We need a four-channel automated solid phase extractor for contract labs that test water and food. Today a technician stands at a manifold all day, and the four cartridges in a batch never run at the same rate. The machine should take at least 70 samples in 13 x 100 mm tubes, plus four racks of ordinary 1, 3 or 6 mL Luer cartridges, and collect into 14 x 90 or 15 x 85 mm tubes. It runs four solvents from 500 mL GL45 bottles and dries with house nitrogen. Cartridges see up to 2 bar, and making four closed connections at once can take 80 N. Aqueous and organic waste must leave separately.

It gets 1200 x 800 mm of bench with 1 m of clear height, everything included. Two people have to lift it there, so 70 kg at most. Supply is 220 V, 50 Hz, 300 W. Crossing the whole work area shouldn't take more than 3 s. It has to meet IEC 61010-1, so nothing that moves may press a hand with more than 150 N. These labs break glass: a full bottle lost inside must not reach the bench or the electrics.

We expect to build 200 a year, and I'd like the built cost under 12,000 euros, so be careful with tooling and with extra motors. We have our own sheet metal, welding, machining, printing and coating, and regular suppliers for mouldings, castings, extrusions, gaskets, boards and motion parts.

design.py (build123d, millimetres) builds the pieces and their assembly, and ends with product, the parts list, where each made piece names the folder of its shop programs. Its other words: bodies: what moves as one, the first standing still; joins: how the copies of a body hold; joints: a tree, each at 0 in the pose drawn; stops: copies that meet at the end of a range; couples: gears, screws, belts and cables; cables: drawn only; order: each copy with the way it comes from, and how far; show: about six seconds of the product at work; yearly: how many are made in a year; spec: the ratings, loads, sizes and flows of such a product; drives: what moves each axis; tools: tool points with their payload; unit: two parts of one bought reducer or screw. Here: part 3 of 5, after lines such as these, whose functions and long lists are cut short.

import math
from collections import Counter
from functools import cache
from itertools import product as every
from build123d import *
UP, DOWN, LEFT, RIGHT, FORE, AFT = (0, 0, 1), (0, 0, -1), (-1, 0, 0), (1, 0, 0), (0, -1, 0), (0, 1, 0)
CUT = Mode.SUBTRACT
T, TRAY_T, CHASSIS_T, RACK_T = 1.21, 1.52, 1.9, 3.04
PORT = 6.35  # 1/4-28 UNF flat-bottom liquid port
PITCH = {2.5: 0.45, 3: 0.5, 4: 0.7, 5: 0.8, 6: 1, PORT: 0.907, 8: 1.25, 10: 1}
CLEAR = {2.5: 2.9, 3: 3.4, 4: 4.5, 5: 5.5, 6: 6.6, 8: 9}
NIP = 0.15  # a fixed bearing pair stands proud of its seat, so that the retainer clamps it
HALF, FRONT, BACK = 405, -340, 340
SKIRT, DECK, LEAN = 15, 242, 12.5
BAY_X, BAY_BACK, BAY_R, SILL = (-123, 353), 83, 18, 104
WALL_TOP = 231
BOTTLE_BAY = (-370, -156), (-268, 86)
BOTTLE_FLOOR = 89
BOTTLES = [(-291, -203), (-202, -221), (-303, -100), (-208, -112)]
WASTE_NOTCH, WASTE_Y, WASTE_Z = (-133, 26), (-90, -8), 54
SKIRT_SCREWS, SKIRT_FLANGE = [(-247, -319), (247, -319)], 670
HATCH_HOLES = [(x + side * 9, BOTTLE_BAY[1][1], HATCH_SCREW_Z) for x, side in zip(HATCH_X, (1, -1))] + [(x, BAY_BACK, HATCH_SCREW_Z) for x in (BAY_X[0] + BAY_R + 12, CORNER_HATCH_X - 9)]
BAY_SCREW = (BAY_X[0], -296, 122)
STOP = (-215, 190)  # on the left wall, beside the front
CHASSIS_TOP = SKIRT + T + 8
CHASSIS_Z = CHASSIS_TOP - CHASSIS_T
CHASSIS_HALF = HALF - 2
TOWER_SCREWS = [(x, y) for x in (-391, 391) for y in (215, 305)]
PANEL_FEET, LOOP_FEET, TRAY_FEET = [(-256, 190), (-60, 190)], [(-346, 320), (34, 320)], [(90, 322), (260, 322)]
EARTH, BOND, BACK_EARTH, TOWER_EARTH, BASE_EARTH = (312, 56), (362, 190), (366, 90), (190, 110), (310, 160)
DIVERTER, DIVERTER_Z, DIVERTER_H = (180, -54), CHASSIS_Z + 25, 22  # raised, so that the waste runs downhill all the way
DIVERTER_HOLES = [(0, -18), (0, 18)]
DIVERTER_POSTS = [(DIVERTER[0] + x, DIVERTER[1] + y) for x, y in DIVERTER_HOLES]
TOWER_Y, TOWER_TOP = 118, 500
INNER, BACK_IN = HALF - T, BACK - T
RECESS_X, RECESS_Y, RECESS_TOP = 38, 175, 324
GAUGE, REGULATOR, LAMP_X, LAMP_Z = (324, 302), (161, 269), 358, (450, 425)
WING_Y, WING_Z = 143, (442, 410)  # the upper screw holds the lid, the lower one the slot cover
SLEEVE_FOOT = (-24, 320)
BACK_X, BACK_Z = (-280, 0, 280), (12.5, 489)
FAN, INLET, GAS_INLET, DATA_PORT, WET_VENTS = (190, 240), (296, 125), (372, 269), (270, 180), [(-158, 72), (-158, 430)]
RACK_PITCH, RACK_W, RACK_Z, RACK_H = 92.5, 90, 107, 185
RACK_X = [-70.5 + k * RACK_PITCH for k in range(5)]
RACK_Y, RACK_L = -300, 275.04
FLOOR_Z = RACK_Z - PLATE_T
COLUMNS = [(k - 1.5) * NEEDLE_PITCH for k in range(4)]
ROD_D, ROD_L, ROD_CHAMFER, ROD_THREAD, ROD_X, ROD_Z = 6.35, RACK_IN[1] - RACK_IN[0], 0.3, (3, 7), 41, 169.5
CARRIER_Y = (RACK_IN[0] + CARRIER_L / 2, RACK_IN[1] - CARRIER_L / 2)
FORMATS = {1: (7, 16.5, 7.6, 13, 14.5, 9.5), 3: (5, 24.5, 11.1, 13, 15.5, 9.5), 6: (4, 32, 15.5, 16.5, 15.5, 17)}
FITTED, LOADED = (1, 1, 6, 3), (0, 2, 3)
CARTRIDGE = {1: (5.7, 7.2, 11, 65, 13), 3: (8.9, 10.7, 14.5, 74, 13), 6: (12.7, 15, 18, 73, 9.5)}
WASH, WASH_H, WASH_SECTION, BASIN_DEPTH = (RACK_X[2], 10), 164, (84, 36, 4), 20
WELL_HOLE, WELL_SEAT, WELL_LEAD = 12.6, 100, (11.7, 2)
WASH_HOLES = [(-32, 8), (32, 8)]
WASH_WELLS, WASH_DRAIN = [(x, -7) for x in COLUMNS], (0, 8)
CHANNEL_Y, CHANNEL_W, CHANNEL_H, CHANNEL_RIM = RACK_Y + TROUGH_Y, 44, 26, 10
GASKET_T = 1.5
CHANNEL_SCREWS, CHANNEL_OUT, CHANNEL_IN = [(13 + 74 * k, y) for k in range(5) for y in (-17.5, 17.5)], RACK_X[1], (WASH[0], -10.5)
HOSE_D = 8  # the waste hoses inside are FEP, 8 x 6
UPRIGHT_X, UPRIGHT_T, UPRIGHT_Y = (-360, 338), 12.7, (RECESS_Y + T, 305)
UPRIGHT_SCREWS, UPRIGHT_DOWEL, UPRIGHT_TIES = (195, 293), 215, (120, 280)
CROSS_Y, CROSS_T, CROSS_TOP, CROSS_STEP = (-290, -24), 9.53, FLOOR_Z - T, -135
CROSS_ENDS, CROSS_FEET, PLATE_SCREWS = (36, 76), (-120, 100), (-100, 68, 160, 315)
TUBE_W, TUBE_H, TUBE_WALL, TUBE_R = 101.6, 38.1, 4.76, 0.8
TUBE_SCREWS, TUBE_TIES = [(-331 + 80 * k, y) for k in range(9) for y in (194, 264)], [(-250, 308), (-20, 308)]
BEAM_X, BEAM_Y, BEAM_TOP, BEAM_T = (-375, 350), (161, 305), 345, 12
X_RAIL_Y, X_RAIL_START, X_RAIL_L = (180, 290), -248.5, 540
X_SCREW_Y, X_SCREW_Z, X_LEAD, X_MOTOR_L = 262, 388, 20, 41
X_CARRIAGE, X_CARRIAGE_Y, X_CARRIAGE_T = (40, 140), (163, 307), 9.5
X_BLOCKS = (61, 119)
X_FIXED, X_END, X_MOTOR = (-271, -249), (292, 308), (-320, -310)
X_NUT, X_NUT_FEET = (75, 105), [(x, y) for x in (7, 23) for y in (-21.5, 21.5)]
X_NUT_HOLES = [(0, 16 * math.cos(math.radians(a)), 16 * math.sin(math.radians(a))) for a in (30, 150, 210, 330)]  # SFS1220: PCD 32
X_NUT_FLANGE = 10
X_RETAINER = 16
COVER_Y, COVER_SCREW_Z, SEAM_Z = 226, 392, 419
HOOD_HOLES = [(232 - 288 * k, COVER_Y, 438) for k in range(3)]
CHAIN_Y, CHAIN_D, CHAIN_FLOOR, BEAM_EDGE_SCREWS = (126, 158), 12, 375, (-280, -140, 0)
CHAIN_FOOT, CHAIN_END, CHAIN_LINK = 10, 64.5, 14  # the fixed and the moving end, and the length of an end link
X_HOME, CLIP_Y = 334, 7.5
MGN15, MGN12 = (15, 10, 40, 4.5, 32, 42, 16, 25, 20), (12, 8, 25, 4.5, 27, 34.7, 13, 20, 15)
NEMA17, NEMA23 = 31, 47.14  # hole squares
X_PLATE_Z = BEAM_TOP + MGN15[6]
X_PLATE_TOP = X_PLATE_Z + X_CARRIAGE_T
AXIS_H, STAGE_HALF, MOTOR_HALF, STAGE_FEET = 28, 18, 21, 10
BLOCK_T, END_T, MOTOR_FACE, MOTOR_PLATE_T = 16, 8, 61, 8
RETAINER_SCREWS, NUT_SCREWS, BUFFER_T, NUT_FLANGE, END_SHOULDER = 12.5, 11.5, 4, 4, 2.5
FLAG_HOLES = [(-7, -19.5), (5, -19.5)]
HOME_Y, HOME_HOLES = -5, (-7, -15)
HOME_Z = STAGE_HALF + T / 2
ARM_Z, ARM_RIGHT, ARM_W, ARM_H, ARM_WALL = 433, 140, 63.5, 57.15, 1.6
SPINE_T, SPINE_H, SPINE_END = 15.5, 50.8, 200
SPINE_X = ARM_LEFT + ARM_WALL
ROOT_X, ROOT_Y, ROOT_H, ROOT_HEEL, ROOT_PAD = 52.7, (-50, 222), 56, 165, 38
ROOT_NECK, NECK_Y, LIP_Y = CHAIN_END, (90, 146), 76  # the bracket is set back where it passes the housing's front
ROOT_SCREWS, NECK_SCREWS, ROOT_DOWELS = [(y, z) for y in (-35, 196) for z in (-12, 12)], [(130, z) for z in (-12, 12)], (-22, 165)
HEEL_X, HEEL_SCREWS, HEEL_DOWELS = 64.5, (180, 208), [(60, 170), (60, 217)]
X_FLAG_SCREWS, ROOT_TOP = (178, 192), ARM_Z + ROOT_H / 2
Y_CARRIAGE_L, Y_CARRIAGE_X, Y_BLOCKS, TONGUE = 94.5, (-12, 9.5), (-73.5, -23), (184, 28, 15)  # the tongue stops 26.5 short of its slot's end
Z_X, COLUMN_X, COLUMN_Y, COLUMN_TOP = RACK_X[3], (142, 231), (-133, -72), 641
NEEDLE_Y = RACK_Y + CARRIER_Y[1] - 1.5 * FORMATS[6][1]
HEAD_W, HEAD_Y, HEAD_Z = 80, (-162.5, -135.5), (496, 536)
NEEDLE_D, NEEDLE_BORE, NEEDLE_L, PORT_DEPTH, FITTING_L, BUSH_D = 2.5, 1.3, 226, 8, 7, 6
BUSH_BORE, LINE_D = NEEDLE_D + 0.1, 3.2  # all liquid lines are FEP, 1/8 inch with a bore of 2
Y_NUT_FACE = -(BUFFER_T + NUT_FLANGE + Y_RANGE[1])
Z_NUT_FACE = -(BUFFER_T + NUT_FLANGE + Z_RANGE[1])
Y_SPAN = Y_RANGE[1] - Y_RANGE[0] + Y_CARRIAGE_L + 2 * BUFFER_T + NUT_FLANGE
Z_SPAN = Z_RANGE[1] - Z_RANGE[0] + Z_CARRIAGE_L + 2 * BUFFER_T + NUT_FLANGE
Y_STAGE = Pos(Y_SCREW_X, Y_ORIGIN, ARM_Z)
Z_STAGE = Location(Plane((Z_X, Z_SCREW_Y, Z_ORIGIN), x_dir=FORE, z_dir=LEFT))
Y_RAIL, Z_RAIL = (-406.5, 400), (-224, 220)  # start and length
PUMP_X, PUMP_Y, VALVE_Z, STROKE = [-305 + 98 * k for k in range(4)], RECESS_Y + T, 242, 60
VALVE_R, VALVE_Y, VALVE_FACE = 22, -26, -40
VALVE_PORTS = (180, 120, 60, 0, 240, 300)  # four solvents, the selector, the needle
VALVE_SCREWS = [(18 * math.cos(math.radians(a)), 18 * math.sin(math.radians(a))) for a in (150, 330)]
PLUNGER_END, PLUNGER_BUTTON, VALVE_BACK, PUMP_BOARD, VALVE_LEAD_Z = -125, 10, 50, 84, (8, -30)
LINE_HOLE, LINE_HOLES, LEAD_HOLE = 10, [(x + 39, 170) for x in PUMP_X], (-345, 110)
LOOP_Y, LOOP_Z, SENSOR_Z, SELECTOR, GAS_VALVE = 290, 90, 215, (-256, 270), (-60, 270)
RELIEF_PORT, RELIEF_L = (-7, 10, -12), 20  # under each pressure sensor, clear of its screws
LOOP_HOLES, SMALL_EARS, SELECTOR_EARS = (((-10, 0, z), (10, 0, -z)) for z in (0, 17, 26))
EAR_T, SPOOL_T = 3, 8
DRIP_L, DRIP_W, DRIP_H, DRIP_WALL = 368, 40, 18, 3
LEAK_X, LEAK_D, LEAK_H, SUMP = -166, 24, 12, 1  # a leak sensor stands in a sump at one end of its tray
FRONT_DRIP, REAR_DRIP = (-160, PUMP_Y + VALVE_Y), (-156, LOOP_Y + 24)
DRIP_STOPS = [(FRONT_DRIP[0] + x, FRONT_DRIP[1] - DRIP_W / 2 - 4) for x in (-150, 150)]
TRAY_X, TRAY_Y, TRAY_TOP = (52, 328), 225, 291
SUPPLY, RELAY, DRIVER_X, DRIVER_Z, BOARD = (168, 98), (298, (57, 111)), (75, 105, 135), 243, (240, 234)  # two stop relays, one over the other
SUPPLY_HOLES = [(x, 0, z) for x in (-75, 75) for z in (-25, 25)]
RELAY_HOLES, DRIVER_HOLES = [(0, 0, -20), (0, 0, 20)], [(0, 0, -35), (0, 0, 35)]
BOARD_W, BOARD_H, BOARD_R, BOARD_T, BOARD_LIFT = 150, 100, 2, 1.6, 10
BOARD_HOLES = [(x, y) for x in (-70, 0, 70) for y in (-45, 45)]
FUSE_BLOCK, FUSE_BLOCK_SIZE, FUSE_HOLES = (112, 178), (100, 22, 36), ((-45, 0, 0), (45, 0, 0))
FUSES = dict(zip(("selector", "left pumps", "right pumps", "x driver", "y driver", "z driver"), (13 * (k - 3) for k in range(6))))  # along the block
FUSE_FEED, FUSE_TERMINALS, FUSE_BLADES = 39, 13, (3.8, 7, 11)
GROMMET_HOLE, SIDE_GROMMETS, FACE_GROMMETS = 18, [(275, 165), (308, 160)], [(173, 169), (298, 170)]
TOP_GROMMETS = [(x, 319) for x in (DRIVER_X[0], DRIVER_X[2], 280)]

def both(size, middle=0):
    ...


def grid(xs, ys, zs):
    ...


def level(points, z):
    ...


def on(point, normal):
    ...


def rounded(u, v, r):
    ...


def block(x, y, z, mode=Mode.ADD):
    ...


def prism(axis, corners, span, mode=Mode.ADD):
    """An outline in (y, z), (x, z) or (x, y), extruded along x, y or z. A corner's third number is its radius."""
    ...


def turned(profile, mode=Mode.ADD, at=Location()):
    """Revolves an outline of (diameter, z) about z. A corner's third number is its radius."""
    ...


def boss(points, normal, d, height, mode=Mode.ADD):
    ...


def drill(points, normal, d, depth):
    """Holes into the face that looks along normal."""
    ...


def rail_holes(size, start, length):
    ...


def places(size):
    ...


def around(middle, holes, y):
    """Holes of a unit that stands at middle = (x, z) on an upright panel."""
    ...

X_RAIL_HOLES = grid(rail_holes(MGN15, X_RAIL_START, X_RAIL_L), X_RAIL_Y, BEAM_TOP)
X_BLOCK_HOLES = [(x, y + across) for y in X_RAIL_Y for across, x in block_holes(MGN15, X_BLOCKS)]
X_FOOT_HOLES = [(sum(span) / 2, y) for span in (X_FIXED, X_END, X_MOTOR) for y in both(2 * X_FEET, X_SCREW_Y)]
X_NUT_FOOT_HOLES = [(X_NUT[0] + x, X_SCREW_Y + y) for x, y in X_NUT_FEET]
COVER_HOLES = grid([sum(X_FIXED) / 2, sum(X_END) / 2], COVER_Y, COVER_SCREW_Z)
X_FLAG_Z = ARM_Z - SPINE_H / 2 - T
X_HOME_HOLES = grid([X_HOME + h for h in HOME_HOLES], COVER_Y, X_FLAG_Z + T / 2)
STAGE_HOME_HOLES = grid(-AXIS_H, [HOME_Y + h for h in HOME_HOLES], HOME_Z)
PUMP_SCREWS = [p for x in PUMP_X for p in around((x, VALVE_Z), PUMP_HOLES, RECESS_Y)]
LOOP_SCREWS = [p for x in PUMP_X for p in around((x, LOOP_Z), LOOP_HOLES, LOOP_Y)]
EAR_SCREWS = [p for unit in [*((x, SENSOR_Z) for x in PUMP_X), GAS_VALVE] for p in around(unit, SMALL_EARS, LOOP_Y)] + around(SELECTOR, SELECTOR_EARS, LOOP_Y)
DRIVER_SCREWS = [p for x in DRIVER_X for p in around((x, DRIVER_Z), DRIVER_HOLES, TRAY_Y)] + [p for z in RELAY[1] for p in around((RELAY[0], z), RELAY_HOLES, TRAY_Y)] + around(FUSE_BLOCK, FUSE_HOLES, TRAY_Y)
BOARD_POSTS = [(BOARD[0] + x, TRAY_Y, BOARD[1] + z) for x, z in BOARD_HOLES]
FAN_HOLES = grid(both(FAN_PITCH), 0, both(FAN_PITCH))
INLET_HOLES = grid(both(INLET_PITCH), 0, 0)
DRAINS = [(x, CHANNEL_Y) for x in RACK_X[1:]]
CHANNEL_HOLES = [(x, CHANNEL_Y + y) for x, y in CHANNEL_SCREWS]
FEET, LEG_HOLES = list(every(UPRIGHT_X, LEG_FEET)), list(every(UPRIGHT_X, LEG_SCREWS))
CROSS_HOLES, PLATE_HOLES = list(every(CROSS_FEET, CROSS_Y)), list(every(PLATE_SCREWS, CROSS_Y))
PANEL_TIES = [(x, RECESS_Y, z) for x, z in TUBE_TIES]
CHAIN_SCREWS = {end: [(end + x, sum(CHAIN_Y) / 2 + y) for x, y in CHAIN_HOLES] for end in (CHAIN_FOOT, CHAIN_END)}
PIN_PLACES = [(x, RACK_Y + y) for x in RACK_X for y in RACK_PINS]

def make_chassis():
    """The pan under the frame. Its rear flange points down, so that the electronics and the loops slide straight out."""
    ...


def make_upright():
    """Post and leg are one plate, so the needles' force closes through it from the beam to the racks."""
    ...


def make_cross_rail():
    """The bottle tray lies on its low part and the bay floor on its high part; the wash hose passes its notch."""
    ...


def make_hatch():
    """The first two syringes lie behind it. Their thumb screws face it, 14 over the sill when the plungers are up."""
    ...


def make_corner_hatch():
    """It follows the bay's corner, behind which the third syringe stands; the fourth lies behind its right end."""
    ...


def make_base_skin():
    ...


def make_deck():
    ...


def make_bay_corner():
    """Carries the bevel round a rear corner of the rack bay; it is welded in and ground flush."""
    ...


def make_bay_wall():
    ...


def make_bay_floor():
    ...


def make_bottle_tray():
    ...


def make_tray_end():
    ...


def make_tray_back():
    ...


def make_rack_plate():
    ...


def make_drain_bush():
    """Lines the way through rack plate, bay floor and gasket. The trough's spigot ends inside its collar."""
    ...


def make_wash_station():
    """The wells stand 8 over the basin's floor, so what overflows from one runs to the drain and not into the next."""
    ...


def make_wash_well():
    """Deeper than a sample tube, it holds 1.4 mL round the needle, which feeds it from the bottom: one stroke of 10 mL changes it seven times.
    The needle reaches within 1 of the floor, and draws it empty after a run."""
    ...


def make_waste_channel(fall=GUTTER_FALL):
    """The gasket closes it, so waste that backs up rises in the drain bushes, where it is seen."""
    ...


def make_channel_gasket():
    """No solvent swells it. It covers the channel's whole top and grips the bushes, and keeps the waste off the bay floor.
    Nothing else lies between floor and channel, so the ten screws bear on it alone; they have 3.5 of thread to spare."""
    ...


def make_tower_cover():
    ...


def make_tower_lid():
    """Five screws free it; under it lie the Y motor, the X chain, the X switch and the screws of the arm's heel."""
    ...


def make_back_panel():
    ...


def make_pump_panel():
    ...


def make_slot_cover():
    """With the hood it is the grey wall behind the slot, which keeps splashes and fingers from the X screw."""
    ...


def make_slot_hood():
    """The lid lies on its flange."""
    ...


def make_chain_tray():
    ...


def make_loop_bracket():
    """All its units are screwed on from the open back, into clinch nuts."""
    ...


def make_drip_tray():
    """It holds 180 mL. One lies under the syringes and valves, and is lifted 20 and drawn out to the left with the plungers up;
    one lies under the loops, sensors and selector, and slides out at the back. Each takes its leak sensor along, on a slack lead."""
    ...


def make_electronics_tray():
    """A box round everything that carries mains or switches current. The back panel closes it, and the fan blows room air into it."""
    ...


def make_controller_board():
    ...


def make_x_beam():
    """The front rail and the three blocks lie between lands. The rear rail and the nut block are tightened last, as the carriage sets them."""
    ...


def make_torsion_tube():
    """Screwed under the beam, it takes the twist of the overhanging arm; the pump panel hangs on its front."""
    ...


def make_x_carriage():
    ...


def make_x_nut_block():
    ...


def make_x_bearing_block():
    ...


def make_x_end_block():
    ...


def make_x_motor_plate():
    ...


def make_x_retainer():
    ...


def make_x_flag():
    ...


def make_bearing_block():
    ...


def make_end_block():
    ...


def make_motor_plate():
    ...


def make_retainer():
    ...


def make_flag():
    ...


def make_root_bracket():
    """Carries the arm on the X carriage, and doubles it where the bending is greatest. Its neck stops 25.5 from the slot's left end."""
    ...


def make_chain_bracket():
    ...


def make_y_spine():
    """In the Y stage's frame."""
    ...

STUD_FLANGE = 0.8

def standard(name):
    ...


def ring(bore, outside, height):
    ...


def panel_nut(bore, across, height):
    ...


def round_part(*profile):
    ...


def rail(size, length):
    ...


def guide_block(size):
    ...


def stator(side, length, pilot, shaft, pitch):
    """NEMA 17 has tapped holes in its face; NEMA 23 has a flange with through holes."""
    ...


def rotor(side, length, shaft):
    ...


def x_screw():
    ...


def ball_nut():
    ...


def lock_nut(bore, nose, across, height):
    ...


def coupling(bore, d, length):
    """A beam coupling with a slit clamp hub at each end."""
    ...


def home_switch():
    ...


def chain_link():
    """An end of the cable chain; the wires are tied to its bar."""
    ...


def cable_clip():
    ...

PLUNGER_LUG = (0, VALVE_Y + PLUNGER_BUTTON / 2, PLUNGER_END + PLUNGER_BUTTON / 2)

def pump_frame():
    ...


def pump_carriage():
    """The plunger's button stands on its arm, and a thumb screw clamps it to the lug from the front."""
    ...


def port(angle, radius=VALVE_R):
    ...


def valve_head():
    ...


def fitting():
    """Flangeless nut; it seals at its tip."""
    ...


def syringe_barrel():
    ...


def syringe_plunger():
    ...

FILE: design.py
@cache
def panel_unit(width, depth, height, holes, m=3):
    """A boxed unit that is screwed to a panel by its back."""
    with BuildPart() as unit:
        prism("y", rounded(both(width), both(height), 2), (0, depth))
        drill(holes, FORE, m, 6)
    return unit.part


@cache
def eared_unit(width, depth, height, ears, drum):
    """A boxed unit that is screwed on through its flange; the drum is a coil or valve head on its front."""
    with BuildPart() as unit:
        prism("y", rounded(both(width), both(2 * ears[0][2] + 9), 2), (0, EAR_T))
        prism("y", rounded(both(width), both(height), 2), (0, depth))
        boss([(0, depth, 0)], AFT, *drum)
        drill(ears, FORE, CLEAR[3], EAR_T)
    return unit.part


@cache
def pressure_sensor():
    """A relief valve is screwed into the port under it."""
    with BuildPart() as sensor:
        add(eared_unit(30, 20, 24, SMALL_EARS, (16, 8)))
        drill([RELIEF_PORT], DOWN, PORT, FITTING_L)
    return sensor.part


def relief_valve():
    return round_part((0, -FITTING_L), (PORT, -FITTING_L), (PORT, 0), (11, 0), (11, RELIEF_L), (LINE_D, RELIEF_L), (LINE_D, RELIEF_L - 6), (0, RELIEF_L - 6))


def fuse_block():
    """A common feed and a return bar; each way has its fuse and a pair of terminals."""
    (width, depth, height), (across, deep, along) = FUSE_BLOCK_SIZE, FUSE_BLADES
    with BuildPart() as holder:
        add(panel_unit(width, depth, height, FUSE_HOLES))
        for x in FUSES.values():
            block(both(across, x), (depth - deep, depth), both(along), CUT)
    return holder.part


@cache
def blade_fuse():
    """ISO 8820-3 type F; its two blades are drawn as one."""
    across, deep, along = FUSE_BLADES
    with BuildPart() as fuse:
        block(both(across), (-deep, 7), both(along))
        block(both(across + 1), (7, 9), both(along))
    return fuse.part


def buffer_loop():
    with BuildPart() as loop:
        coils = [c for k in range(6) for c in ((56, 7 + 3.4 * k), (62, 8.7 + 3.4 * k))]
        turned([(0, 0), (66, 0), (66, 7), *coils, (56, 27.4), (66, 27.4), (66, 30), (30, 30), (30, SPOOL_T), (0, SPOOL_T)], at=Rot(-90, 0, 0))
        drill(LOOP_HOLES, FORE, CLEAR[3], SPOOL_T)
    return loop.part


def power_supply():
    with BuildPart() as supply:
        add(panel_unit(215, 30, 115, tuple(SUPPLY_HOLES), 4))
        block((89.5, 107.5), (14, 30), both(96), CUT)  # terminal strip
        drill([(-40, 30, 15)], AFT, 58, 2)
    return supply.part


def stepper_driver():
    with BuildPart() as driver:
        add(panel_unit(21, 48, 86, tuple(DRIVER_HOLES)))
        for z in ((-38, -4), (4, 38)):
            block(both(12), (48, 57), z)  # plug-in terminals
    return driver.part


def diverter_valve():
    with BuildPart() as valve:
        prism("z", rounded(both(40), both(44), 3), (0, DIVERTER_H))
        boss([(0, 0, DIVERTER_H)], UP, 28, 24)
        boss([(-20, 0, DIVERTER_H / 2)], LEFT, 10, 12)
        boss(grid(20, both(24), DIVERTER_H / 2), RIGHT, 10, 12)
        drill(level(DIVERTER_HOLES, 0), DOWN, CLEAR[4], DIVERTER_H)
    return valve.part


def fan():
    with BuildPart() as part:
        prism("y", rounded(both(80), both(80), 4), (-25, 0))
        drill([(0, 0, 0)], AFT, 76, 25)
        boss([(0, -2, 0)], FORE, 34, 21)
        for angle in (0, 90):
            add(Pos(0, -3.5, 0) * Rot(0, angle, 0) * Box(78, 3, 4, mode=Mode.PRIVATE))
        for angle in range(0, 360, 72):
            add(Rot(0, angle, 0) * Pos(25, -14, 0) * Rot(35, 0, 0) * Box(20, 1.2, 18, mode=Mode.PRIVATE))
        drill(FAN_HOLES, AFT, CLEAR[4], 25)
    return part.part


def mains_inlet():
    with BuildPart() as inlet:
        prism("y", rounded(both(45), both(52), 4), (0, 2.5))
        prism("y", rounded(both(27), both(47), 2.5), (-38, 0))
        prism("y", rounded(both(23), (-20, -4), 3), (-14, 2.5), CUT)  # IEC 60320 C14
        for x, z in ((-7, -14), (7, -14), (0, -10)):
            block(both(2, x), (-14, -1), both(4, z))
        block(both(18), (2.5, 6), (9, 20))  # rocker
        drill(INLET_HOLES, FORE, CLEAR[3], 2.5)
    return inlet.part


def regulator():
    with BuildPart() as body:
        prism("z", rounded(both(38), both(38), 5), (-T - 46, -T))
        boss([(0, 0, -T)], UP, 30, 10 + T)
        boss([(0, 0, 10)], UP, 22, 24.9)  # spring bonnet
    return body.part


@cache
def elbow_union():
    """Its spout points along x. The taper of the thread isn't drawn."""
    with BuildPart() as elbow:
        turned([(6, -7), (10, -7), (10, 0), (13, 0), (13, 18), (0, 18), (0, 14), (6, 14)])
        turned([(0, 4), (10, 4), (10, 20), (0, 20)], at=on((0, 0, 11), RIGHT))
        drill([(20, 0, 11)], RIGHT, 6, 20)
    return elbow.part


@cache
def union_nut():
    """z = 0 on the end of its spout; its cone grips the hose."""
    return round_part((10, -8), (14, -8), (14, 2), (12, 3), (HOSE_D, 3), (HOSE_D, 0), (10, 0))


@cache
def leak_sensor():
    """Liquid runs in under it through two grooves, and wets its prism."""
    with BuildPart() as sensor:
        turned([(0, 0), (LEAK_D, 0), (LEAK_D, LEAK_H, 2), (0, LEAK_H)])
        for x, y in ((LEAK_D, 6), (6, LEAK_D)):
            block(both(x), both(y), (0, 2), CUT)
    return sensor.part


def sleeve_holder():
    """The sleeve's end is tied to its saddle, so the fittings carry no pull."""
    with BuildPart() as holder:
        prism("y", [(-2.5, 0), (2.5, 0), (0.5, 13, 30), (5, 26), (-1, 29), (-5.5, 13, 35)], both(5))
        boss([(0, 0, 0)], DOWN, 4, 5)
    return holder.part


def line_grommet(wall):
    return round_part((7, -wall - 1), (12, -wall - 1), (12, -wall), (LINE_HOLE, -wall), (LINE_HOLE, 0), (12, 0), (12, 1), (7, 1))


@cache
def earth_tag():
    with BuildPart() as tag:
        add(ring(4.3, 9, 0.8))
        block(both(4), (3, 9), (0, 0.8))
        boss([(0, 8, 2)], AFT, 4, 8)
    return tag.part


def fluted(bore, d, z, count, top=0):
    """A grip with shallow flutes; top closes it."""
    with BuildPart() as grip:
        boss([(0, 0, z[0])], UP, d, z[1] - z[0])
        if top:
            fillet(grip.faces().sort_by(Axis.Z)[-1].edges(), top)
        with Locations((0, 0, z[0] + 2)):
            with PolarLocations(d / 2 + 0.6, count):
                Cylinder(1.2, z[1] - z[0] - 3 - top, align=(Align.CENTER, Align.CENTER, Align.MIN), mode=CUT)
        if bore:
            boss([(0, 0, z[0])], UP, bore, z[1] - z[0] - top, CUT)
    return grip.part


def gauge_marks():
    """Ticks and pointer on the dial."""
    with BuildPart() as marks:
        add(ring(36, 40, 3))
        with PolarLocations(16.5, 13, start_angle=-45, angular_range=270 * 13 / 12):
            Box(4, 0.7, 0.3, align=(Align.CENTER, Align.CENTER, Align.MIN))
        add(Rot(0, 0, 225) * Pos(5, 0, 0.2) * Box(20, 1.4, 0.4, mode=Mode.PRIVATE))
        boss([(0, 0, 0)], UP, 5, 1)
    return marks.part


BOTTLE_H = 176


def bottle():
    return round_part((0, 0), (86, 0, 8), (86, 122, 22), (40, 146, 5), (40, 158), (45, 158), (45, BOTTLE_H), (33, BOTTLE_H), (33, 144), (82, 120, 20), (82, 3, 6), (0, 3))


@cache
def bottle_cap():
    with BuildPart() as cap:
        add(fluted(45, 54, (-22, 3), 36, 2))
        boss([(0, 0, 0)], UP, 34, 3, CUT)
    return cap.part


CAP_PORTS = list(every(both(9), both(9)))


@cache
def cap_insert():
    with BuildPart() as insert:
        turned([(0, 0), (44, 0), (44, 1), (34, 1), (34, 5), (0, 5)])
        drill(level(CAP_PORTS, 5), UP, LINE_D, 5)
        drill([(0, 0, 5)], UP, 1, 5)  # vent
    return insert.part


@cache
def test_tube(d, length):
    with BuildPart() as tube:
        with BuildSketch(Plane.XZ):
            with BuildLine():
                for r in (d / 2, d / 2 - 0.9):
                    CenterArc((0, d / 2), r, -90, 90)
                    Line((r, d / 2), (r, length))
                Line((0, 0), (0, 0.9))
                Line((d / 2, length), (d / 2 - 0.9, length))
            make_face()
        revolve(axis=Axis.Z)
    return tube.part


@cache
def cartridge(size):
    """With its sorbent bed and a Luer tip; z = 0 under its flange."""
    bore, outside, flange, length, _ = CARTRIDGE[size]
    floor, bed = 11 - length, 25 - length
    return round_part((bore, 1), (flange, 1), (flange, 0), (outside, 0), (outside, floor), (4.4, floor - 3), (4, -length), (2, -length), (2, floor), (0, floor), (0, bed), (bore, bed))


# ---------------------------------------------------------------- Sets of fasteners, by what they hold
SETS, COUNTS = {}, Counter()


def fit(role, name, normal, points, frame=Location()):
    """Copies of a standard part with their heads toward normal; their names are kept under the role."""
    first = COUNTS[name]
    COUNTS[name] += len(points)
    way = (frame * Pos(normal)).position - frame.position
    SETS[role] = [f"{name}-{first + k + 1}" for k in range(len(points))], [round(v, 3) for v in way]
    return [frame * on(p, normal) * standard(name) for p in points]


ALONG = Rot(-90, 0, 0)  # turns a part's z along a stage's screw
X_STAGE = Location(Plane((X_FIXED[1], X_SCREW_Y, X_SCREW_Z), x_dir=DOWN, z_dir=AFT))
X_RAILS = [Location(Plane((0, y, BEAM_TOP), x_dir=UP, z_dir=AFT)) for y in X_RAIL_Y]
X_FIXED_T, X_MOTOR_FACE = X_FIXED[1] - X_FIXED[0], X_FIXED[1] - X_MOTOR[0]
X_BEARING_FACE, BEARING_FACE = X_FIXED_T + NIP, BLOCK_T + NIP
X_BEARINGS = [X_STAGE * Pos(0, y, 0) * ALONG for y in (X_BEARING_FACE - 14, X_BEARING_FACE - 7, X_FIXED[1] - X_END[1] + 2)]
STAGES = (Y_STAGE, Z_STAGE)
STAGE_BEARINGS = [stage * Pos(0, y, 0) * ALONG for stage, span in zip(STAGES, (Y_SPAN, Z_SPAN)) for y in (BEARING_FACE - 10, BEARING_FACE - 5, -span - END_SHOULDER - 5)]
Y_SLIDE, Z_SLIDE = Y_STAGE * Pos(0, Y_NUT_FACE, 0), Z_STAGE * Pos(0, Z_NUT_FACE, 0)
PUMPS = [Pos(x, PUMP_Y, VALVE_Z) for x in PUMP_X]
RACKS = [Pos(x, RACK_Y, RACK_Z) for x in RACK_X]
DRAWERS = [rack * Pos(0, 0, RACK_T) for rack in RACKS[1:]]
CARRIERS = [rack * Pos(0, CARRIER_Y[size == 6], ROD_Z) for rack, size in zip(RACKS[1:], FITTED)]
CARTRIDGES = {FITTED[k]: [CARRIERS[k] * Pos(x, y, FORMATS[FITTED[k]][3]) for x, y in places(FITTED[k])] for k in LOADED}
BOTTLE_TOPS = [Pos(x, y, BOTTLE_FLOOR + BOTTLE_H) for x, y in BOTTLES]
PORT_FLOOR = HEAD_Z[1] - PORT_DEPTH - 2 * PITCH[PORT]
NEEDLE_TOP = HEAD_Z[1] - FITTING_L
CHANNEL, DIVERTER_PORTS = Pos(0, CHANNEL_Y, FLOOR_Z - T - GASKET_T), DIVERTER_Z + DIVERTER_H / 2

AT_ELBOWS = [Pos(WASH[0] + WASH_DRAIN[0], WASH[1] + WASH_DRAIN[1], FLOOR_Z) * Rot(180, 0, 0) * Rot(0, 0, 90), CHANNEL * Pos(CHANNEL_OUT, 0, -CHANNEL_H) * Rot(180, 0, 0)]
AT_UNION = CHANNEL * on((CHANNEL_IN[0], CHANNEL_W / 2, CHANNEL_IN[1]), AFT)
# The spouts of the waste hoses, in pairs: wash station to channel, channel to diverter, diverter to each outlet
AT_SPOUTS = [AT_ELBOWS[0] * on((20, 0, 11), RIGHT), AT_UNION * Pos(0, 0, 16), AT_ELBOWS[1] * on((20, 0, 11), RIGHT), on((DIVERTER[0] - 32, DIVERTER[1], DIVERTER_PORTS), LEFT),
             *(at for y, outlet in zip(both(24, DIVERTER[1]), WASTE_Y) for at in (on((DIVERTER[0] + 32, y, DIVERTER_PORTS), RIGHT), on((CHASSIS_HALF - 24, outlet, WASTE_Z), LEFT)))]
AT_GROMMETS = [*(on((TRAY_X[0], y, z), LEFT) for y, z in SIDE_GROMMETS), *(on((x, TRAY_Y, z), FORE) for x, z in FACE_GROMMETS), *(Pos(x, y, TRAY_TOP) for x, y in TOP_GROMMETS)]
AT_DRIPS = [Pos(*REAR_DRIP, CHASSIS_TOP + TRAY_T) * Rot(0, 0, 180), Pos(*FRONT_DRIP, CHASSIS_TOP)]
AT_LEAKS = [at * Pos(LEAK_X, 0, DRIP_WALL - SUMP) for at in AT_DRIPS]
# The earth studs: two on the back panel, for the mains earth and its lead to the chassis; on the rear housing and the base; and the chassis' own, which bonds these
AT_EARTH = [*(Location(Plane((x, BACK_IN, z), x_dir=RIGHT, z_dir=FORE)) for x, z in (EARTH, BACK_EARTH)),
            Location(Plane((INNER - STUD_FLANGE, *TOWER_EARTH), x_dir=AFT, z_dir=LEFT)), Location(Plane((BASE_EARTH[0], BAY_BACK + T, BASE_EARTH[1]), x_dir=RIGHT, z_dir=AFT)),
            Pos(*BOND, CHASSIS_TOP)]
AT_TAGS = [at * Pos(0, 0, 0.5) for at in AT_EARTH] + [AT_EARTH[-1] * Pos(0, 0, 0.5 + 0.8 * k) * Rot(0, 0, -90 * k) for k in (1, 2)]
AT_GAUGE = Location(Plane((GAUGE[0], TOWER_Y, GAUGE[1]), x_dir=RIGHT, z_dir=FORE))
AT_REGULATOR, AT_STOP = on((HALF, *REGULATOR), RIGHT), on((-HALF, *STOP), LEFT)
AT_LAMPS = [on((LAMP_X, TOWER_Y, z), FORE) for z in LAMP_Z]
AT_WASTE = [on((CHASSIS_HALF, y, WASTE_Z), RIGHT) for y in WASTE_Y]
AT_GAS, AT_DATA = (on((x, BACK, z), AFT) for x, z in (GAS_INLET, DATA_PORT))
AT_BOARD = Location(Plane((BOARD[0], TRAY_Y + BOARD_LIFT, BOARD[1]), x_dir=LEFT, z_dir=AFT))
BEHIND = Pos(0, 0, -T) * Rot(180, 0, 0)  # a nut on the far side of a panel
LOOP_FACE, TRAY_FACE = LOOP_Y + TRAY_T, TRAY_Y + TRAY_T
FUSE_Y = TRAY_FACE + FUSE_BLOCK_SIZE[1]
AT_FUSES = [Pos(FUSE_BLOCK[0] + x, FUSE_Y, FUSE_BLOCK[1]) for x in FUSES.values()]
TUBE_SINK = 13 / 2 - math.sqrt((13 / 2) ** 2 - (5 / 2) ** 2)


def tubes(k):
    return [DRAWERS[k] * Pos(x, CARRIER_Y[0] + y, FORMATS[FITTED[k]][5]) for x, y in places(FITTED[k])]


def fittings(number, column=None):
    """One colour: the same port of every valve, and one needle."""
    at = [pump * on(*port(VALVE_PORTS[number])) for pump in PUMPS]
    return at + ([] if column is None else [Pos(Z_X + COLUMNS[column], NEEDLE_Y, HEAD_Z[1])])


if __name__ == "__main__":
    x_rail, loop, driver = rail(MGN15, X_RAIL_L), buffer_loop(), stepper_driver()
    buffer = ring(11, 17, BUFFER_T)
    rubber_foot = round_part((0, -CHASSIS_Z), (26, -CHASSIS_Z), (32, 0), (6, 0), (6, 14), (0, 14))
    bulkhead = round_part((6, -24), (10, -24), (10, -10), (12, -10), (12, 0), (17, 0), (17, 7), (9, 7), (10, 16), (8, 20), (6, 20))
    union = round_part((6, -7), (10, -7), (10, 0), (13, 0), (13, 5), (10, 5), (10, 16), (6, 16))
    lamp = round_part((0, -16), (8, -16), (8, 0), (13, 0), (11, 2), (4.5, 2), (4.5, 0), (0, 0))
    grommet = round_part((13, -4), (17, -4), (19.6, -2), (19.6, -TRAY_T), (GROMMET_HOLE, -TRAY_T), (GROMMET_HOLE, 0), (22, 0), (22, 2.5), (13, 2.5))
    lens = round_part((0, 0), (4.5, 0), (4.5, 3, 1.5), (0, 3))
    assembly = Compound(children=[
        # Chassis
        make_chassis(),  # Chassis-1
        *fit("tower nuts", "Clinch nut M4", UP, level(TOWER_SCREWS, CHASSIS_TOP)),  # Clinch nut M4
        *fit("bracket nuts", "Clinch nut M4", DOWN, level(LOOP_FEET + TRAY_FEET, CHASSIS_Z)),  # Clinch nut M4
        *fit("low back nuts", "Clinch nut M4", FORE, grid(BACK_X, BACK_IN - CHASSIS_T, BACK_Z[0])),  # Clinch nut M4
        *fit("skirt standoffs", "Standoff M4x8", DOWN, level(SKIRT_SCREWS, CHASSIS_TOP)),  # Standoff M4x8
        *fit("tray stops", "Standoff M4x8", UP, level(DRIP_STOPS, CHASSIS_Z)),  # Standoff M4x8
        *fit("earth stud", "Stud M4x12", UP, level([BOND], CHASSIS_Z)),  # Stud M4x12
        *fit("back stud", "Stud M4x12", FORE, [(x, BACK, z) for x, z in (EARTH, BACK_EARTH)]),  # Stud M4x12
        *fit("tower stud", "Weld stud M4x10", UP, [(0, 0, -STUD_FLANGE)], AT_EARTH[2]),  # Weld stud M4x10
        *fit("base stud", "Stud M4x12", UP, [(0, 0, -T)], AT_EARTH[3]),  # Stud M4x12
        *[at * ring(4.3, 8, 0.5) for at in AT_EARTH + [on(p, FORE) for p in around(SUPPLY, SUPPLY_HOLES, TRAY_Y)]],  # Toothed washer
        *[at * earth_tag() for at in AT_TAGS],  # Earth tag
        *fit("earth nut", "Nut M4", UP, [(0, 0, 1.3)], AT_EARTH[0]),  # Nut M4
        *fit("back earth nut", "Nut M4", UP, [(0, 0, 1.3)], AT_EARTH[1]),  # Nut M4
        *fit("tower earth nut", "Nut M4", UP, [(0, 0, 1.3)], AT_EARTH[2]),  # Nut M4
        *fit("base earth nut", "Nut M4", UP, [(0, 0, 1.3)], AT_EARTH[3]),  # Nut M4
        *fit("bond nut", "Nut M4", UP, [(0, 0, 2.9)], AT_EARTH[4]),  # Nut M4
        *[Pos(x, y, CHASSIS_Z) * rubber_foot for x, y in FEET],  # Rubber foot
        # Frame
        *[Pos(x, 0, 0) * make_upright() for x in UPRIGHT_X],  # Upright
        *[Pos(0, y, 0) * make_cross_rail() for y in CROSS_Y],  # Cross rail
        *fit("left rail ends", "Cap screw M5x25", LEFT, grid(UPRIGHT_X[0] - UPRIGHT_T / 2, CROSS_Y, CROSS_ENDS)),  # Cap screw M5x25
        *fit("right rail ends", "Cap screw M5x25", RIGHT, grid(UPRIGHT_X[1] + UPRIGHT_T / 2, CROSS_Y, CROSS_ENDS)),  # Cap screw M5x25
        *fit("uprights", "Cap screw M6x16", DOWN, level(LEG_HOLES, CHASSIS_Z)),  # Cap screw M6x16
        *fit("rail feet", "Cap screw M4x12", DOWN, level(CROSS_HOLES, CHASSIS_Z)),  # Cap screw M4x12
        *fit("beam dowels", "Dowel 5x20", UP, grid(UPRIGHT_X, UPRIGHT_DOWEL, BEAM_TOP - BEAM_T - 10)),  # Dowel 5x20
        # Base shell
        make_base_skin(),  # Base skin-1
        make_deck(),  # Deck-1
        make_bay_wall(),  # Bay wall-1
        make_bay_floor(),  # Bay floor-1
        Pos(BAY_X[1] - BAY_R, BAY_BACK - BAY_R, WALL_TOP) * make_bay_corner(),  # Bay corner-1
        Pos(BAY_X[0] + BAY_R, BAY_BACK - BAY_R, WALL_TOP) * Rot(0, 0, 90) * make_bay_corner(),  # Bay corner-2
        make_bottle_tray(),  # Bottle tray-1
        Pos(sum(BOTTLE_BAY[0]) / 2, BOTTLE_BAY[1][0] - T / 2, BOTTLE_FLOOR - T) * make_tray_end(),  # Tray end-1
        make_tray_back(),  # Tray back-1
        make_hatch(),  # Hatch-1
        make_corner_hatch(),  # Corner hatch-1
        *fit("hatch nuts", "Clinch nut M3", AFT, HATCH_HOLES, Pos(0, T, 0)),  # Clinch nut M3
        *fit("hatches", "Thumb screw M3x6", FORE, HATCH_HOLES, Pos(0, -T, 0)),  # Thumb screw M3x6
        *fit("bay nut", "Clinch nut M3", LEFT, [BAY_SCREW], Pos(-T, 0, 0)),  # Clinch nut M3
        *fit("bay screw", "Button screw M3x6", RIGHT, [BAY_SCREW]),  # Button screw M3x6
        *fit("skirt", "Button screw M4x8", DOWN, level(SKIRT_SCREWS, SKIRT)),  # Button screw M4x8
        make_rack_plate(),  # Rack plate-1
        *fit("rack pins", "Cone pin 6x12", UP, level(PIN_PLACES, FLOOR_Z)),  # Cone pin 6x12
        *fit("rack plate", "Countersunk screw M4x16", UP, level(PLATE_HOLES, RACK_Z)),  # Countersunk screw M4x16
        # Wash and waste
        Pos(*WASH, FLOOR_Z) * make_wash_station(),  # Wash station-1
        *[Pos(WASH[0] + x, WASH[1] + y, FLOOR_Z + WASH_H - BASIN_DEPTH - WELL_SEAT) * make_wash_well() for x, y in WASH_WELLS],  # Wash well
        *fit("wash station", "Cap screw M4x12", DOWN, [(WASH[0] + x, WASH[1] + y, FLOOR_Z - T) for x, y in WASH_HOLES]),  # Cap screw M4x12
        CHANNEL * make_waste_channel(),  # Waste channel-1
        CHANNEL * make_channel_gasket(),  # Channel gasket-1
        *[Pos(x, y, RACK_Z) * make_drain_bush() for x, y in DRAINS],  # Drain bush
        *fit("channel", "Countersunk screw M4x16", UP, level(CHANNEL_HOLES, RACK_Z)),  # Countersunk screw M4x16
        *[at * elbow_union() for at in AT_ELBOWS],  # Elbow union
        AT_UNION * union,  # Straight union-1
        *[at * union_nut() for at in AT_SPOUTS + [AT_GAS * on((0, 0, -24), DOWN)]],  # Union nut
        *fit("diverter posts", "Standoff M4x25", UP, level(DIVERTER_POSTS, CHASSIS_Z)),  # Standoff M4x25
        Pos(*DIVERTER, DIVERTER_Z) * diverter_valve(),  # Diverter valve-1
        *fit("diverter", "Cap screw M4x30", UP, level(DIVERTER_POSTS, DIVERTER_Z + DIVERTER_H)),  # Cap screw M4x30
        *[at * bulkhead for at in AT_WASTE + [AT_GAS]],  # Bulkhead union
        *fit("waste nuts", "Thin nut M12x1.5", LEFT, grid(CHASSIS_HALF - CHASSIS_T, WASTE_Y, WASTE_Z)),  # Thin nut M12x1.5
        # Rear housing
        make_tower_cover(),  # Tower cover-1
        make_tower_lid(),  # Tower lid-1
        *fit("high back nuts", "Clinch nut M4", FORE, grid(BACK_X, BACK_IN - T, BACK_Z[1])),  # Clinch nut M4
        *fit("right lid nut", "Clinch nut M4", LEFT, [(INNER - T, WING_Y, WING_Z[0])]),  # Clinch nut M4
        *fit("left lid nut", "Clinch nut M4", RIGHT, [(T - INNER, WING_Y, WING_Z[0])]),  # Clinch nut M4
        *fit("tower", "Button screw M4x8", DOWN, level(TOWER_SCREWS, CHASSIS_Z - T)),  # Button screw M4x8
        *fit("right wing", "Cap screw M4x8", RIGHT, grid(HALF, WING_Y, WING_Z)),  # Cap screw M4x8
        *fit("left wing", "Cap screw M4x8", LEFT, grid(-HALF, WING_Y, WING_Z)),  # Cap screw M4x8
        AT_GAUGE * round_part((0, -32), (10, -32), (10, -22), (40, -22), (40, 0), (49, 0), (48, 4), (44, 6), (40, 6), (40, 1), (0, 1)),  # Gauge-1
        AT_GAUGE * Pos(0, 0, 1) * round_part((0, 0), (40, 0), (40, 1), (0, 1)),  # Gauge dial-1
        AT_GAUGE * Pos(0, 0, 2) * gauge_marks(),  # Gauge pointer-1
        AT_GAUGE * BEHIND * ring(40, 47, 5),  # Gauge nut-1
        AT_REGULATOR * regulator(),  # Regulator-1
        AT_REGULATOR * fluted(22.2, 29, (10, 38), 12, 3),  # Regulator knob-1
        AT_REGULATOR * fluted(30, 40, (0, 9), 16),  # Regulator nut-1
        *[at * lamp for at in AT_LAMPS],  # Lamp
        AT_LAMPS[0] * lens,  # Green lens-1
        AT_LAMPS[1] * lens,  # Red lens-1
        *[at * BEHIND * panel_nut(8, 11, 2.5) for at in AT_LAMPS],  # Lamp nut
        AT_STOP * round_part((0, -25), (22, -25), (22, 0), (29, 0), (29, 6), (16, 6), (16, 11), (30, 11), (30, 19, 5), (0, 19)),  # Stop button-1
        *[at * BEHIND * panel_nut(22, 27, 5) for at in (AT_STOP, AT_DATA)],  # Panel nut
        Pos(*SLEEVE_FOOT, TOWER_TOP) * round_part((13, -14), (18, -14), (21.2, -T - 1), (21.2, -T), (20, -T), (20, 0), (25, 0), (24, 1.5), (13, 1.5)),  # Sleeve grommet-1
        make_back_panel(),  # Back panel-1
        *fit("back", "Button screw M4x8", AFT, grid(BACK_X, BACK, BACK_Z)),  # Button screw M4x8
        Pos(FAN[0], BACK_IN, FAN[1]) * fan(),  # Fan-1
        *fit("fan", "Button screw M4x30", AFT, around(FAN, FAN_HOLES, BACK)),  # Button screw M4x30
        *fit("fan nuts", "Nut M4", FORE, around(FAN, FAN_HOLES, BACK_IN - 25)),  # Nut M4
        Pos(INLET[0], BACK, INLET[1]) * mains_inlet(),  # Mains inlet-1
        *fit("inlet", "Button screw M3x8", AFT, around(INLET, INLET_HOLES, BACK + 2.5)),  # Button screw M3x8
        *fit("inlet nuts", "Nut M3", FORE, around(INLET, INLET_HOLES, BACK_IN)),  # Nut M3
        *fit("gas nut", "Thin nut M12x1.5", FORE, [(GAS_INLET[0], BACK_IN, GAS_INLET[1])]),  # Thin nut M12x1.5
        AT_DATA * round_part((0, -28), (22, -28), (22, 0), (27, 0), (27, 3), (17, 3), (17, -12), (0, -12)),  # Data socket-1
        # Pumps
        make_pump_panel(),  # Pump panel-1
        *fit("panel nuts", "Clinch nut M4", UP, level(PANEL_FEET, CHASSIS_TOP + T)),  # Clinch nut M4
        *fit("panel feet", "Button screw M4x8", DOWN, level(PANEL_FEET, CHASSIS_Z)),  # Button screw M4x8
        *[on((x, RECESS_Y, z), FORE) * line_grommet(T) for x, z in [*LINE_HOLES, LEAD_HOLE]],  # Line grommet
        *fit("panel ties", "Button screw M4x8", FORE, grid(UPRIGHT_X[0], RECESS_Y, UPRIGHT_TIES)),  # Button screw M4x8
        *fit("tube ties", "Button screw M4x8", FORE, PANEL_TIES),  # Button screw M4x8
        *[at * pump_frame() for at in PUMPS],  # Pump
        *[at * pump_carriage() for at in PUMPS],  # Pump carriage
        *fit("pumps", "Button screw M3x6", FORE, PUMP_SCREWS),  # Button screw M3x6
        *[at * valve_head() for at in PUMPS],  # Valve
        *[at * ALONG * round_part((0, -23.9), (18, -23.9), (18, -17.9), (5, -17.9), (5, 36), (0, 36)) for at in PUMPS],  # Valve rotor
        *fit("valves", "Cap screw M3x30", FORE, [(at + x, PUMP_Y + VALVE_FACE + 4, VALVE_Z + z) for at in PUMP_X for x, z in VALVE_SCREWS]),  # Cap screw M3x30
        *[at * Pos(0, VALVE_Y, 0) * syringe_barrel() for at in PUMPS],  # Syringe barrel
        *[at * Pos(0, VALVE_Y, 0) * syringe_plunger() for at in PUMPS],  # Syringe plunger
        *fit("plungers", "Thumb screw M3x16", FORE, grid(PUMP_X, PUMP_Y + VALVE_Y - PLUNGER_BUTTON / 2, VALVE_Z + PLUNGER_LUG[2])),  # Thumb screw M3x16
        *[at * fitting() for at in fittings(0, 0)],  # Red fitting
        *[at * fitting() for at in fittings(1, 2)],  # Yellow fitting
        *[at * fitting() for at in fittings(2, 3)],  # Green fitting
        *[at * fitting() for at in fittings(3)],  # Blue fitting
        *[at * fitting() for at in fittings(4)],  # Black fitting
        *[at * fitting() for at in fittings(5, 1)],  # White fitting
        make_loop_bracket(),  # Loop bracket-1
        *[on((x, LOOP_Y, z), FORE) * line_grommet(TRAY_T) for x, z in LINE_HOLES],  # Bracket grommet
        *fit("loop feet", "Button screw M4x8", UP, level(LOOP_FEET, CHASSIS_TOP + TRAY_T)),  # Button screw M4x8
        *[Pos(x, LOOP_FACE, LOOP_Z) * loop for x in PUMP_X],  # Buffer loop
        *[Pos(x, LOOP_FACE, SENSOR_Z) * pressure_sensor() for x in PUMP_X],  # Pressure sensor
        *[Pos(x, LOOP_FACE, SENSOR_Z) * on(RELIEF_PORT, DOWN) * relief_valve() for x in PUMP_X],  # Relief valve
        Pos(SELECTOR[0], LOOP_FACE, SELECTOR[1]) * eared_unit(42, 22, 42, SELECTOR_EARS, (38, 14)),  # Selector valve-1
        Pos(GAS_VALVE[0], LOOP_FACE, GAS_VALVE[1]) * eared_unit(36, 16, 24, SMALL_EARS, (20, 18)),  # Gas valve-1
        *fit("unit nuts", "Clinch nut M3", FORE, LOOP_SCREWS + EAR_SCREWS),  # Clinch nut M3
        *fit("loops", "Button screw M3x12", AFT, LOOP_SCREWS, Pos(0, TRAY_T + SPOOL_T, 0)),  # Button screw M3x12
        *fit("ears", "Button screw M3x8", AFT, EAR_SCREWS, Pos(0, TRAY_T + EAR_T, 0)),  # Button screw M3x8
        *[at * make_drip_tray() for at in AT_DRIPS],  # Drip tray
        *[at * leak_sensor() for at in AT_LEAKS],  # Leak sensor
        # Electronics
        make_electronics_tray(),  # Electronics tray-1
        *[at * grommet for at in AT_GROMMETS],  # Grommet
        *fit("tray feet", "Button screw M4x8", UP, level(TRAY_FEET, CHASSIS_TOP + TRAY_T)),  # Button screw M4x8
        Pos(SUPPLY[0], TRAY_FACE, SUPPLY[1]) * power_supply(),  # Power supply-1
        # The supply takes 3 mm of screw at most; toothed washers earth the tray through its case
        *fit("supply", "Button screw M4x5", FORE, around(SUPPLY, SUPPLY_HOLES, TRAY_Y - 0.5)),  # Button screw M4x5
        *[Pos(x, TRAY_FACE, DRIVER_Z) * driver for x in DRIVER_X],  # Stepper driver
        *[Pos(RELAY[0], TRAY_FACE, z) * panel_unit(28, 40, 52, tuple(RELAY_HOLES)) for z in RELAY[1]],  # Stop relay
        Pos(FUSE_BLOCK[0], TRAY_FACE, FUSE_BLOCK[1]) * fuse_block(),  # Fuse block-1
        AT_FUSES[0] * blade_fuse(),  # Fuse 1 A-1
        *[at * blade_fuse() for at in AT_FUSES[1:]],  # Fuse 3 A
        *fit("drivers", "Button screw M3x6", FORE, DRIVER_SCREWS),  # Button screw M3x6
        *fit("board posts", "Standoff M3x10", AFT, BOARD_POSTS),  # Standoff M3x10
        AT_BOARD * make_controller_board(),  # Controller board-1
        *fit("board", "Button screw M3x6", UP, level(BOARD_HOLES, BOARD_T), AT_BOARD),  # Button screw M3x6
        # X stage
        make_x_beam(),  # X beam-1
        make_torsion_tube(),  # Torsion tube-1
        *fit("tube", "Cap screw M5x16", DOWN, level(TUBE_SCREWS, BEAM_TOP - BEAM_T - TUBE_WALL)),  # Cap screw M5x16
        *fit("beam", "Cap screw M6x16", UP, grid(UPRIGHT_X, UPRIGHT_SCREWS, BEAM_TOP - 6.5)),  # Cap screw M6x16
        *[at * Pos(0, X_RAIL_START, 0) * x_rail for at in X_RAILS],  # X rail
        *fit("x rails", "Cap screw M3x12", UP, X_RAIL_HOLES, Pos(0, 0, MGN15[1] - MGN15[3])),  # Cap screw M3x12
        *[at * Pos(0, x, 0) * guide_block(MGN15) for at in X_RAILS for x in X_BLOCKS],  # X guide block
        make_x_carriage(),  # X carriage-1
        *fit("x carriage", "Cap screw M3x8", UP, level(X_BLOCK_HOLES, X_PLATE_TOP - 4.5)),  # Cap screw M3x8
        Pos(X_NUT[0], X_SCREW_Y, X_SCREW_Z) * make_x_nut_block(),  # X nut block-1
        *fit("x nut block", "Cap screw M4x40", UP, level(X_NUT_FOOT_HOLES, X_SCREW_Z + 14)),  # Cap screw M4x40
        Pos(X_NUT[0], X_SCREW_Y, X_SCREW_Z) * ball_nut(),  # X nut-1
        *fit("x nut", "Cap screw M4x20", LEFT, X_NUT_HOLES, Pos(X_NUT[0] - X_NUT_FLANGE, X_SCREW_Y, X_SCREW_Z)),  # Cap screw M4x20
        X_STAGE * ALONG * x_screw(),  # X screw-1
        Pos(X_FIXED[0], X_SCREW_Y, X_SCREW_Z) * make_x_bearing_block(),  # X bearing block-1
        Pos(X_END[0], X_SCREW_Y, X_SCREW_Z) * make_x_end_block(),  # X end block-1
        Pos(X_MOTOR[0], X_SCREW_Y, X_SCREW_Z) * make_x_motor_plate(),  # X motor plate-1
        *fit("x blocks", "Cap screw M5x20", DOWN, level(X_FOOT_HOLES, BEAM_TOP - BEAM_T)),  # Cap screw M5x20
        *[at * ring(8, 12.5, 7) for at in X_BEARINGS],  # X bearing inner ring
        *[at * ring(13.1, 22, 7) for at in X_BEARINGS],  # X bearing outer ring
        X_STAGE * Pos(0, X_BEARING_FACE, 0) * ALONG * Rot(0, 0, 90) * make_x_retainer(),  # X retainer-1
        *fit("x retainer", "Button screw M3x8", AFT, grid(0, X_BEARING_FACE + CHASSIS_T, both(2 * X_RETAINER)), X_STAGE),  # Button screw M3x8
        X_STAGE * Pos(0, X_BEARING_FACE, 0) * ALONG * lock_nut(8, 11.5, 14, 7.5),  # X lock nut-1
        X_STAGE * Pos(0, 31.5, 0) * ALONG * coupling(6.35, 25, 28),  # X coupling-1
        X_STAGE * Pos(0, X_MOTOR_FACE, 0) * stator(57, X_MOTOR_L, 38.1, 6.35, NEMA23),  # X stator-1
        X_STAGE * Pos(0, X_MOTOR_FACE, 0) * ALONG * rotor(57, X_MOTOR_L, 6.35),  # X rotor-1
        *fit("x motor", "Cap screw M4x12", AFT, grid(both(NEMA23), X_MOTOR_FACE + 5, both(NEMA23)), X_STAGE),  # Cap screw M4x12
        *fit("left bumper", "Bumper 8x3", LEFT, [(X_FIXED[1], X_SCREW_Y - 12, X_PLATE_Z + X_CARRIAGE_T / 2)]),  # Bumper 8x3
        *fit("right bumper", "Bumper 8x3", RIGHT, [(X_END[0], X_SCREW_Y - 12, X_PLATE_Z + X_CARRIAGE_T / 2)]),  # Bumper 8x3
        make_chain_tray(),  # Chain tray-1
        *fit("chain tray", "Button screw M4x8", FORE, grid(BEAM_EDGE_SCREWS, BEAM_Y[0] - T, BEAM_TOP - BEAM_T / 2)),  # Button screw M4x8
        *fit("chain nuts", "Clinch nut M3", DOWN, level(CHAIN_SCREWS[CHAIN_FOOT], CHAIN_FLOOR - T)),  # Clinch nut M3
        *[Pos(x, sum(CHAIN_Y) / 2, z) * chain_link() for x, z in ((CHAIN_FOOT, CHAIN_FLOOR), (CHAIN_END, ROOT_TOP + T))],  # Chain end
        *fit("chain foot", "Button screw M3x6", UP, level(CHAIN_SCREWS[CHAIN_FOOT], CHAIN_FLOOR + 2)),  # Button screw M3x6
        *[Pos(x, BEAM_Y[1], BEAM_TOP - BEAM_T / 2) * cable_clip() for x in BEAM_EDGE_SCREWS],  # Cable clip
        *fit("clips", "Button screw M4x8", AFT, grid(BEAM_EDGE_SCREWS, BEAM_Y[1] + 2, BEAM_TOP - BEAM_T / 2)),  # Button screw M4x8
        make_slot_cover(),  # Slot cover-1
        make_slot_hood(),  # Slot hood-1
        *fit("hood nuts", "Clinch nut M3", AFT, HOOD_HOLES, Pos(0, T, 0)),  # Clinch nut M3
        *fit("hood", "Button screw M3x6", FORE, HOOD_HOLES, Pos(0, -T, 0)),  # Button screw M3x6
        *fit("right wing nut", "Clinch nut M4", LEFT, [(INNER - T, WING_Y, WING_Z[1])]),  # Clinch nut M4
        *fit("left wing nut", "Clinch nut M4", RIGHT, [(T - INNER, WING_Y, WING_Z[1])]),  # Clinch nut M4
        *fit("x home nuts", "Clinch nut M2.5", AFT, X_HOME_HOLES, Pos(0, T, 0)),  # Clinch nut M2.5
        *fit("slot cover", "Button screw M4x8", FORE, COVER_HOLES),  # Button screw M4x8
        Location(Plane((X_HOME, COVER_Y, X_FLAG_Z + T / 2), x_dir=FORE, z_dir=UP)) * home_switch(),  # Home switch-1
        *fit("x home", "Button screw M2.5x6", FORE, X_HOME_HOLES, Pos(0, -2.5, 0)),  # Button screw M2.5x6
        # Drive ends of Y and Z
        *[at * make_bearing_block() for at in STAGES],  # Bearing block
        *[at * Pos(0, MOTOR_FACE, 0) * make_motor_plate() for at in STAGES],  # Motor plate
        *[at * ring(6, 8.9, 5) for at in STAGE_BEARINGS],  # Bearing inner ring
        *[at * ring(9.4, 15, 5) for at in STAGE_BEARINGS],  # Bearing outer ring
        *[at * Pos(0, BEARING_FACE, 0) * ALONG * Rot(0, 0, 90) * make_retainer() for at in STAGES],  # Retainer
        *[at * Pos(0, BEARING_FACE, 0) * ALONG * lock_nut(6, 8.5, 11, 6.5) for at in STAGES],  # Lock nut
        *[at * Pos(0, 25.5, 0) * ALONG * coupling(5, 19, 25) for at in STAGES],  # Coupling
        *[at * Pos(0, MOTOR_FACE, 0) * stator(42.3, 40, 22, 5, NEMA17) for at in STAGES],  # Stator
        *[at * Pos(0, MOTOR_FACE, 0) * ALONG * rotor(42.3, 40, 5) for at in STAGES],  # Rotor
        *[at * Pos(0, y, 0) * ALONG * buffer for at, span in zip(STAGES, (Y_SPAN, Z_SPAN)) for y in (-span, -BUFFER_T)],  # Buffer
        *[at * Pos(-AXIS_H, HOME_Y, HOME_Z) * home_switch() for at in STAGES],  # Home switch
        *[at * Pos(0, 0, STAGE_HALF) * make_flag() for at in (Y_SLIDE, Z_SLIDE)],  # Flag
        *fit("y retainer", "Button screw M3x8", AFT, grid(0, BEARING_FACE + CHASSIS_T, both(2 * RETAINER_SCREWS)), Y_STAGE),  # Button screw M3x8

        *fit("z retainer", "Button screw M3x8", AFT, grid(0, BEARING_FACE + CHASSIS_T, both(2 * RETAINER_SCREWS)), Z_STAGE),  # Button screw M3x8
        *fit("y motor", "Cap screw M3x12", FORE, grid(both(NEMA17), MOTOR_FACE - MOTOR_PLATE_T, both(NEMA17)), Y_STAGE),  # Cap screw M3x12
        *fit("z motor", "Cap screw M3x12", FORE, grid(both(NEMA17), MOTOR_FACE - MOTOR_PLATE_T, both(NEMA17)), Z_STAGE),  # Cap screw M3x12
        *fit("y home", "Button screw M2.5x6", RIGHT, STAGE_HOME_HOLES, Y_STAGE * Pos(2.5, 0, 0)),  # Button screw M2.5x6
        *fit("z home", "Button screw M2.5x6", RIGHT, STAGE_HOME_HOLES, Z_STAGE * Pos(2.5, 0, 0)),  # Button screw M2.5x6
        *fit("y flag", "Button screw M3x6", UP, level(FLAG_HOLES, STAGE_HALF + T), Y_SLIDE),  # Button screw M3x6
        *fit("z flag", "Button screw M3x6", UP, level(FLAG_HOLES, STAGE_HALF + T), Z_SLIDE),  # Button screw M3x6
        *fit("y nut", "Cap screw M3x10", AFT, grid(0, NUT_FLANGE, both(2 * NUT_SCREWS)), Y_SLIDE),  # Cap screw M3x10
        *fit("z nut", "Cap screw M3x10", AFT, grid(0, NUT_FLANGE, both(2 * NUT_SCREWS)), Z_SLIDE),  # Cap screw M3x10
        # Y arm
        make_root_bracket(),  # Root bracket-1
        *fit("heel", "Cap screw M6x40", UP, grid(HEEL_X, HEEL_SCREWS, ROOT_TOP - 59)),  # Cap screw M6x40
        *fit("heel dowel", "Dowel 4x16", UP, level(HEEL_DOWELS[:1], X_PLATE_TOP - 8)),  # Dowel 4x16
        *fit("heel pin", "Diamond pin 4x16", UP, level(HEEL_DOWELS[1:], X_PLATE_TOP - 8)),  # Diamond pin 4x16
        *fit("root", "Cap screw M5x30", LEFT, [(ROOT_X + 5.5, y, ARM_Z + z) for y, z in ROOT_SCREWS]),  # Cap screw M5x30
        *fit("neck", "Cap screw M5x20", LEFT, [(ROOT_NECK + 5.5, y, ARM_Z + z) for y, z in NECK_SCREWS]),  # Cap screw M5x20
        *fit("root dowel", "Dowel 5x16", LEFT, [(SPINE_X + 8, ROOT_DOWELS[0], ARM_Z)]),  # Dowel 5x16
        *fit("root pin", "Diamond pin 5x16", UP, [(0, 0, 0)], Location(Plane((SPINE_X + 8, ROOT_DOWELS[1], ARM_Z), x_dir=UP, z_dir=LEFT))),  # Diamond pin 5x16
        make_chain_bracket(),  # Chain bracket-1
        *fit("chain bracket", "Button screw M3x8", UP, level(CHAIN_SCREWS[CHAIN_END], ROOT_TOP + T + 2)),  # Button screw M3x8
        Y_STAGE * make_y_spine(),  # Y spine-1
        make_x_flag(),  # X flag-1
        *fit("x flag", "Button screw M3x6", DOWN, grid(SPINE_X + SPINE_T / 2, X_FLAG_SCREWS, X_FLAG_Z)),  # Button screw M3x6
        Y_STAGE * Pos(-AXIS_H, Y_RAIL[0], 0) * rail(MGN15, Y_RAIL[1]),  # Y rail-1
        *fit("y rail", "Cap screw M3x12", RIGHT, grid(MGN15[1] - MGN15[3] - AXIS_H, rail_holes(MGN15, *Y_RAIL), 0), Y_STAGE),  # Cap screw M3x12
        *[Y_SLIDE * Pos(-AXIS_H, y, 0) * guide_block(MGN15) for y in Y_BLOCKS],  # Y guide block
        Y_STAGE * Pos(0, -Y_SPAN, 0) * make_end_block(),  # End block-1
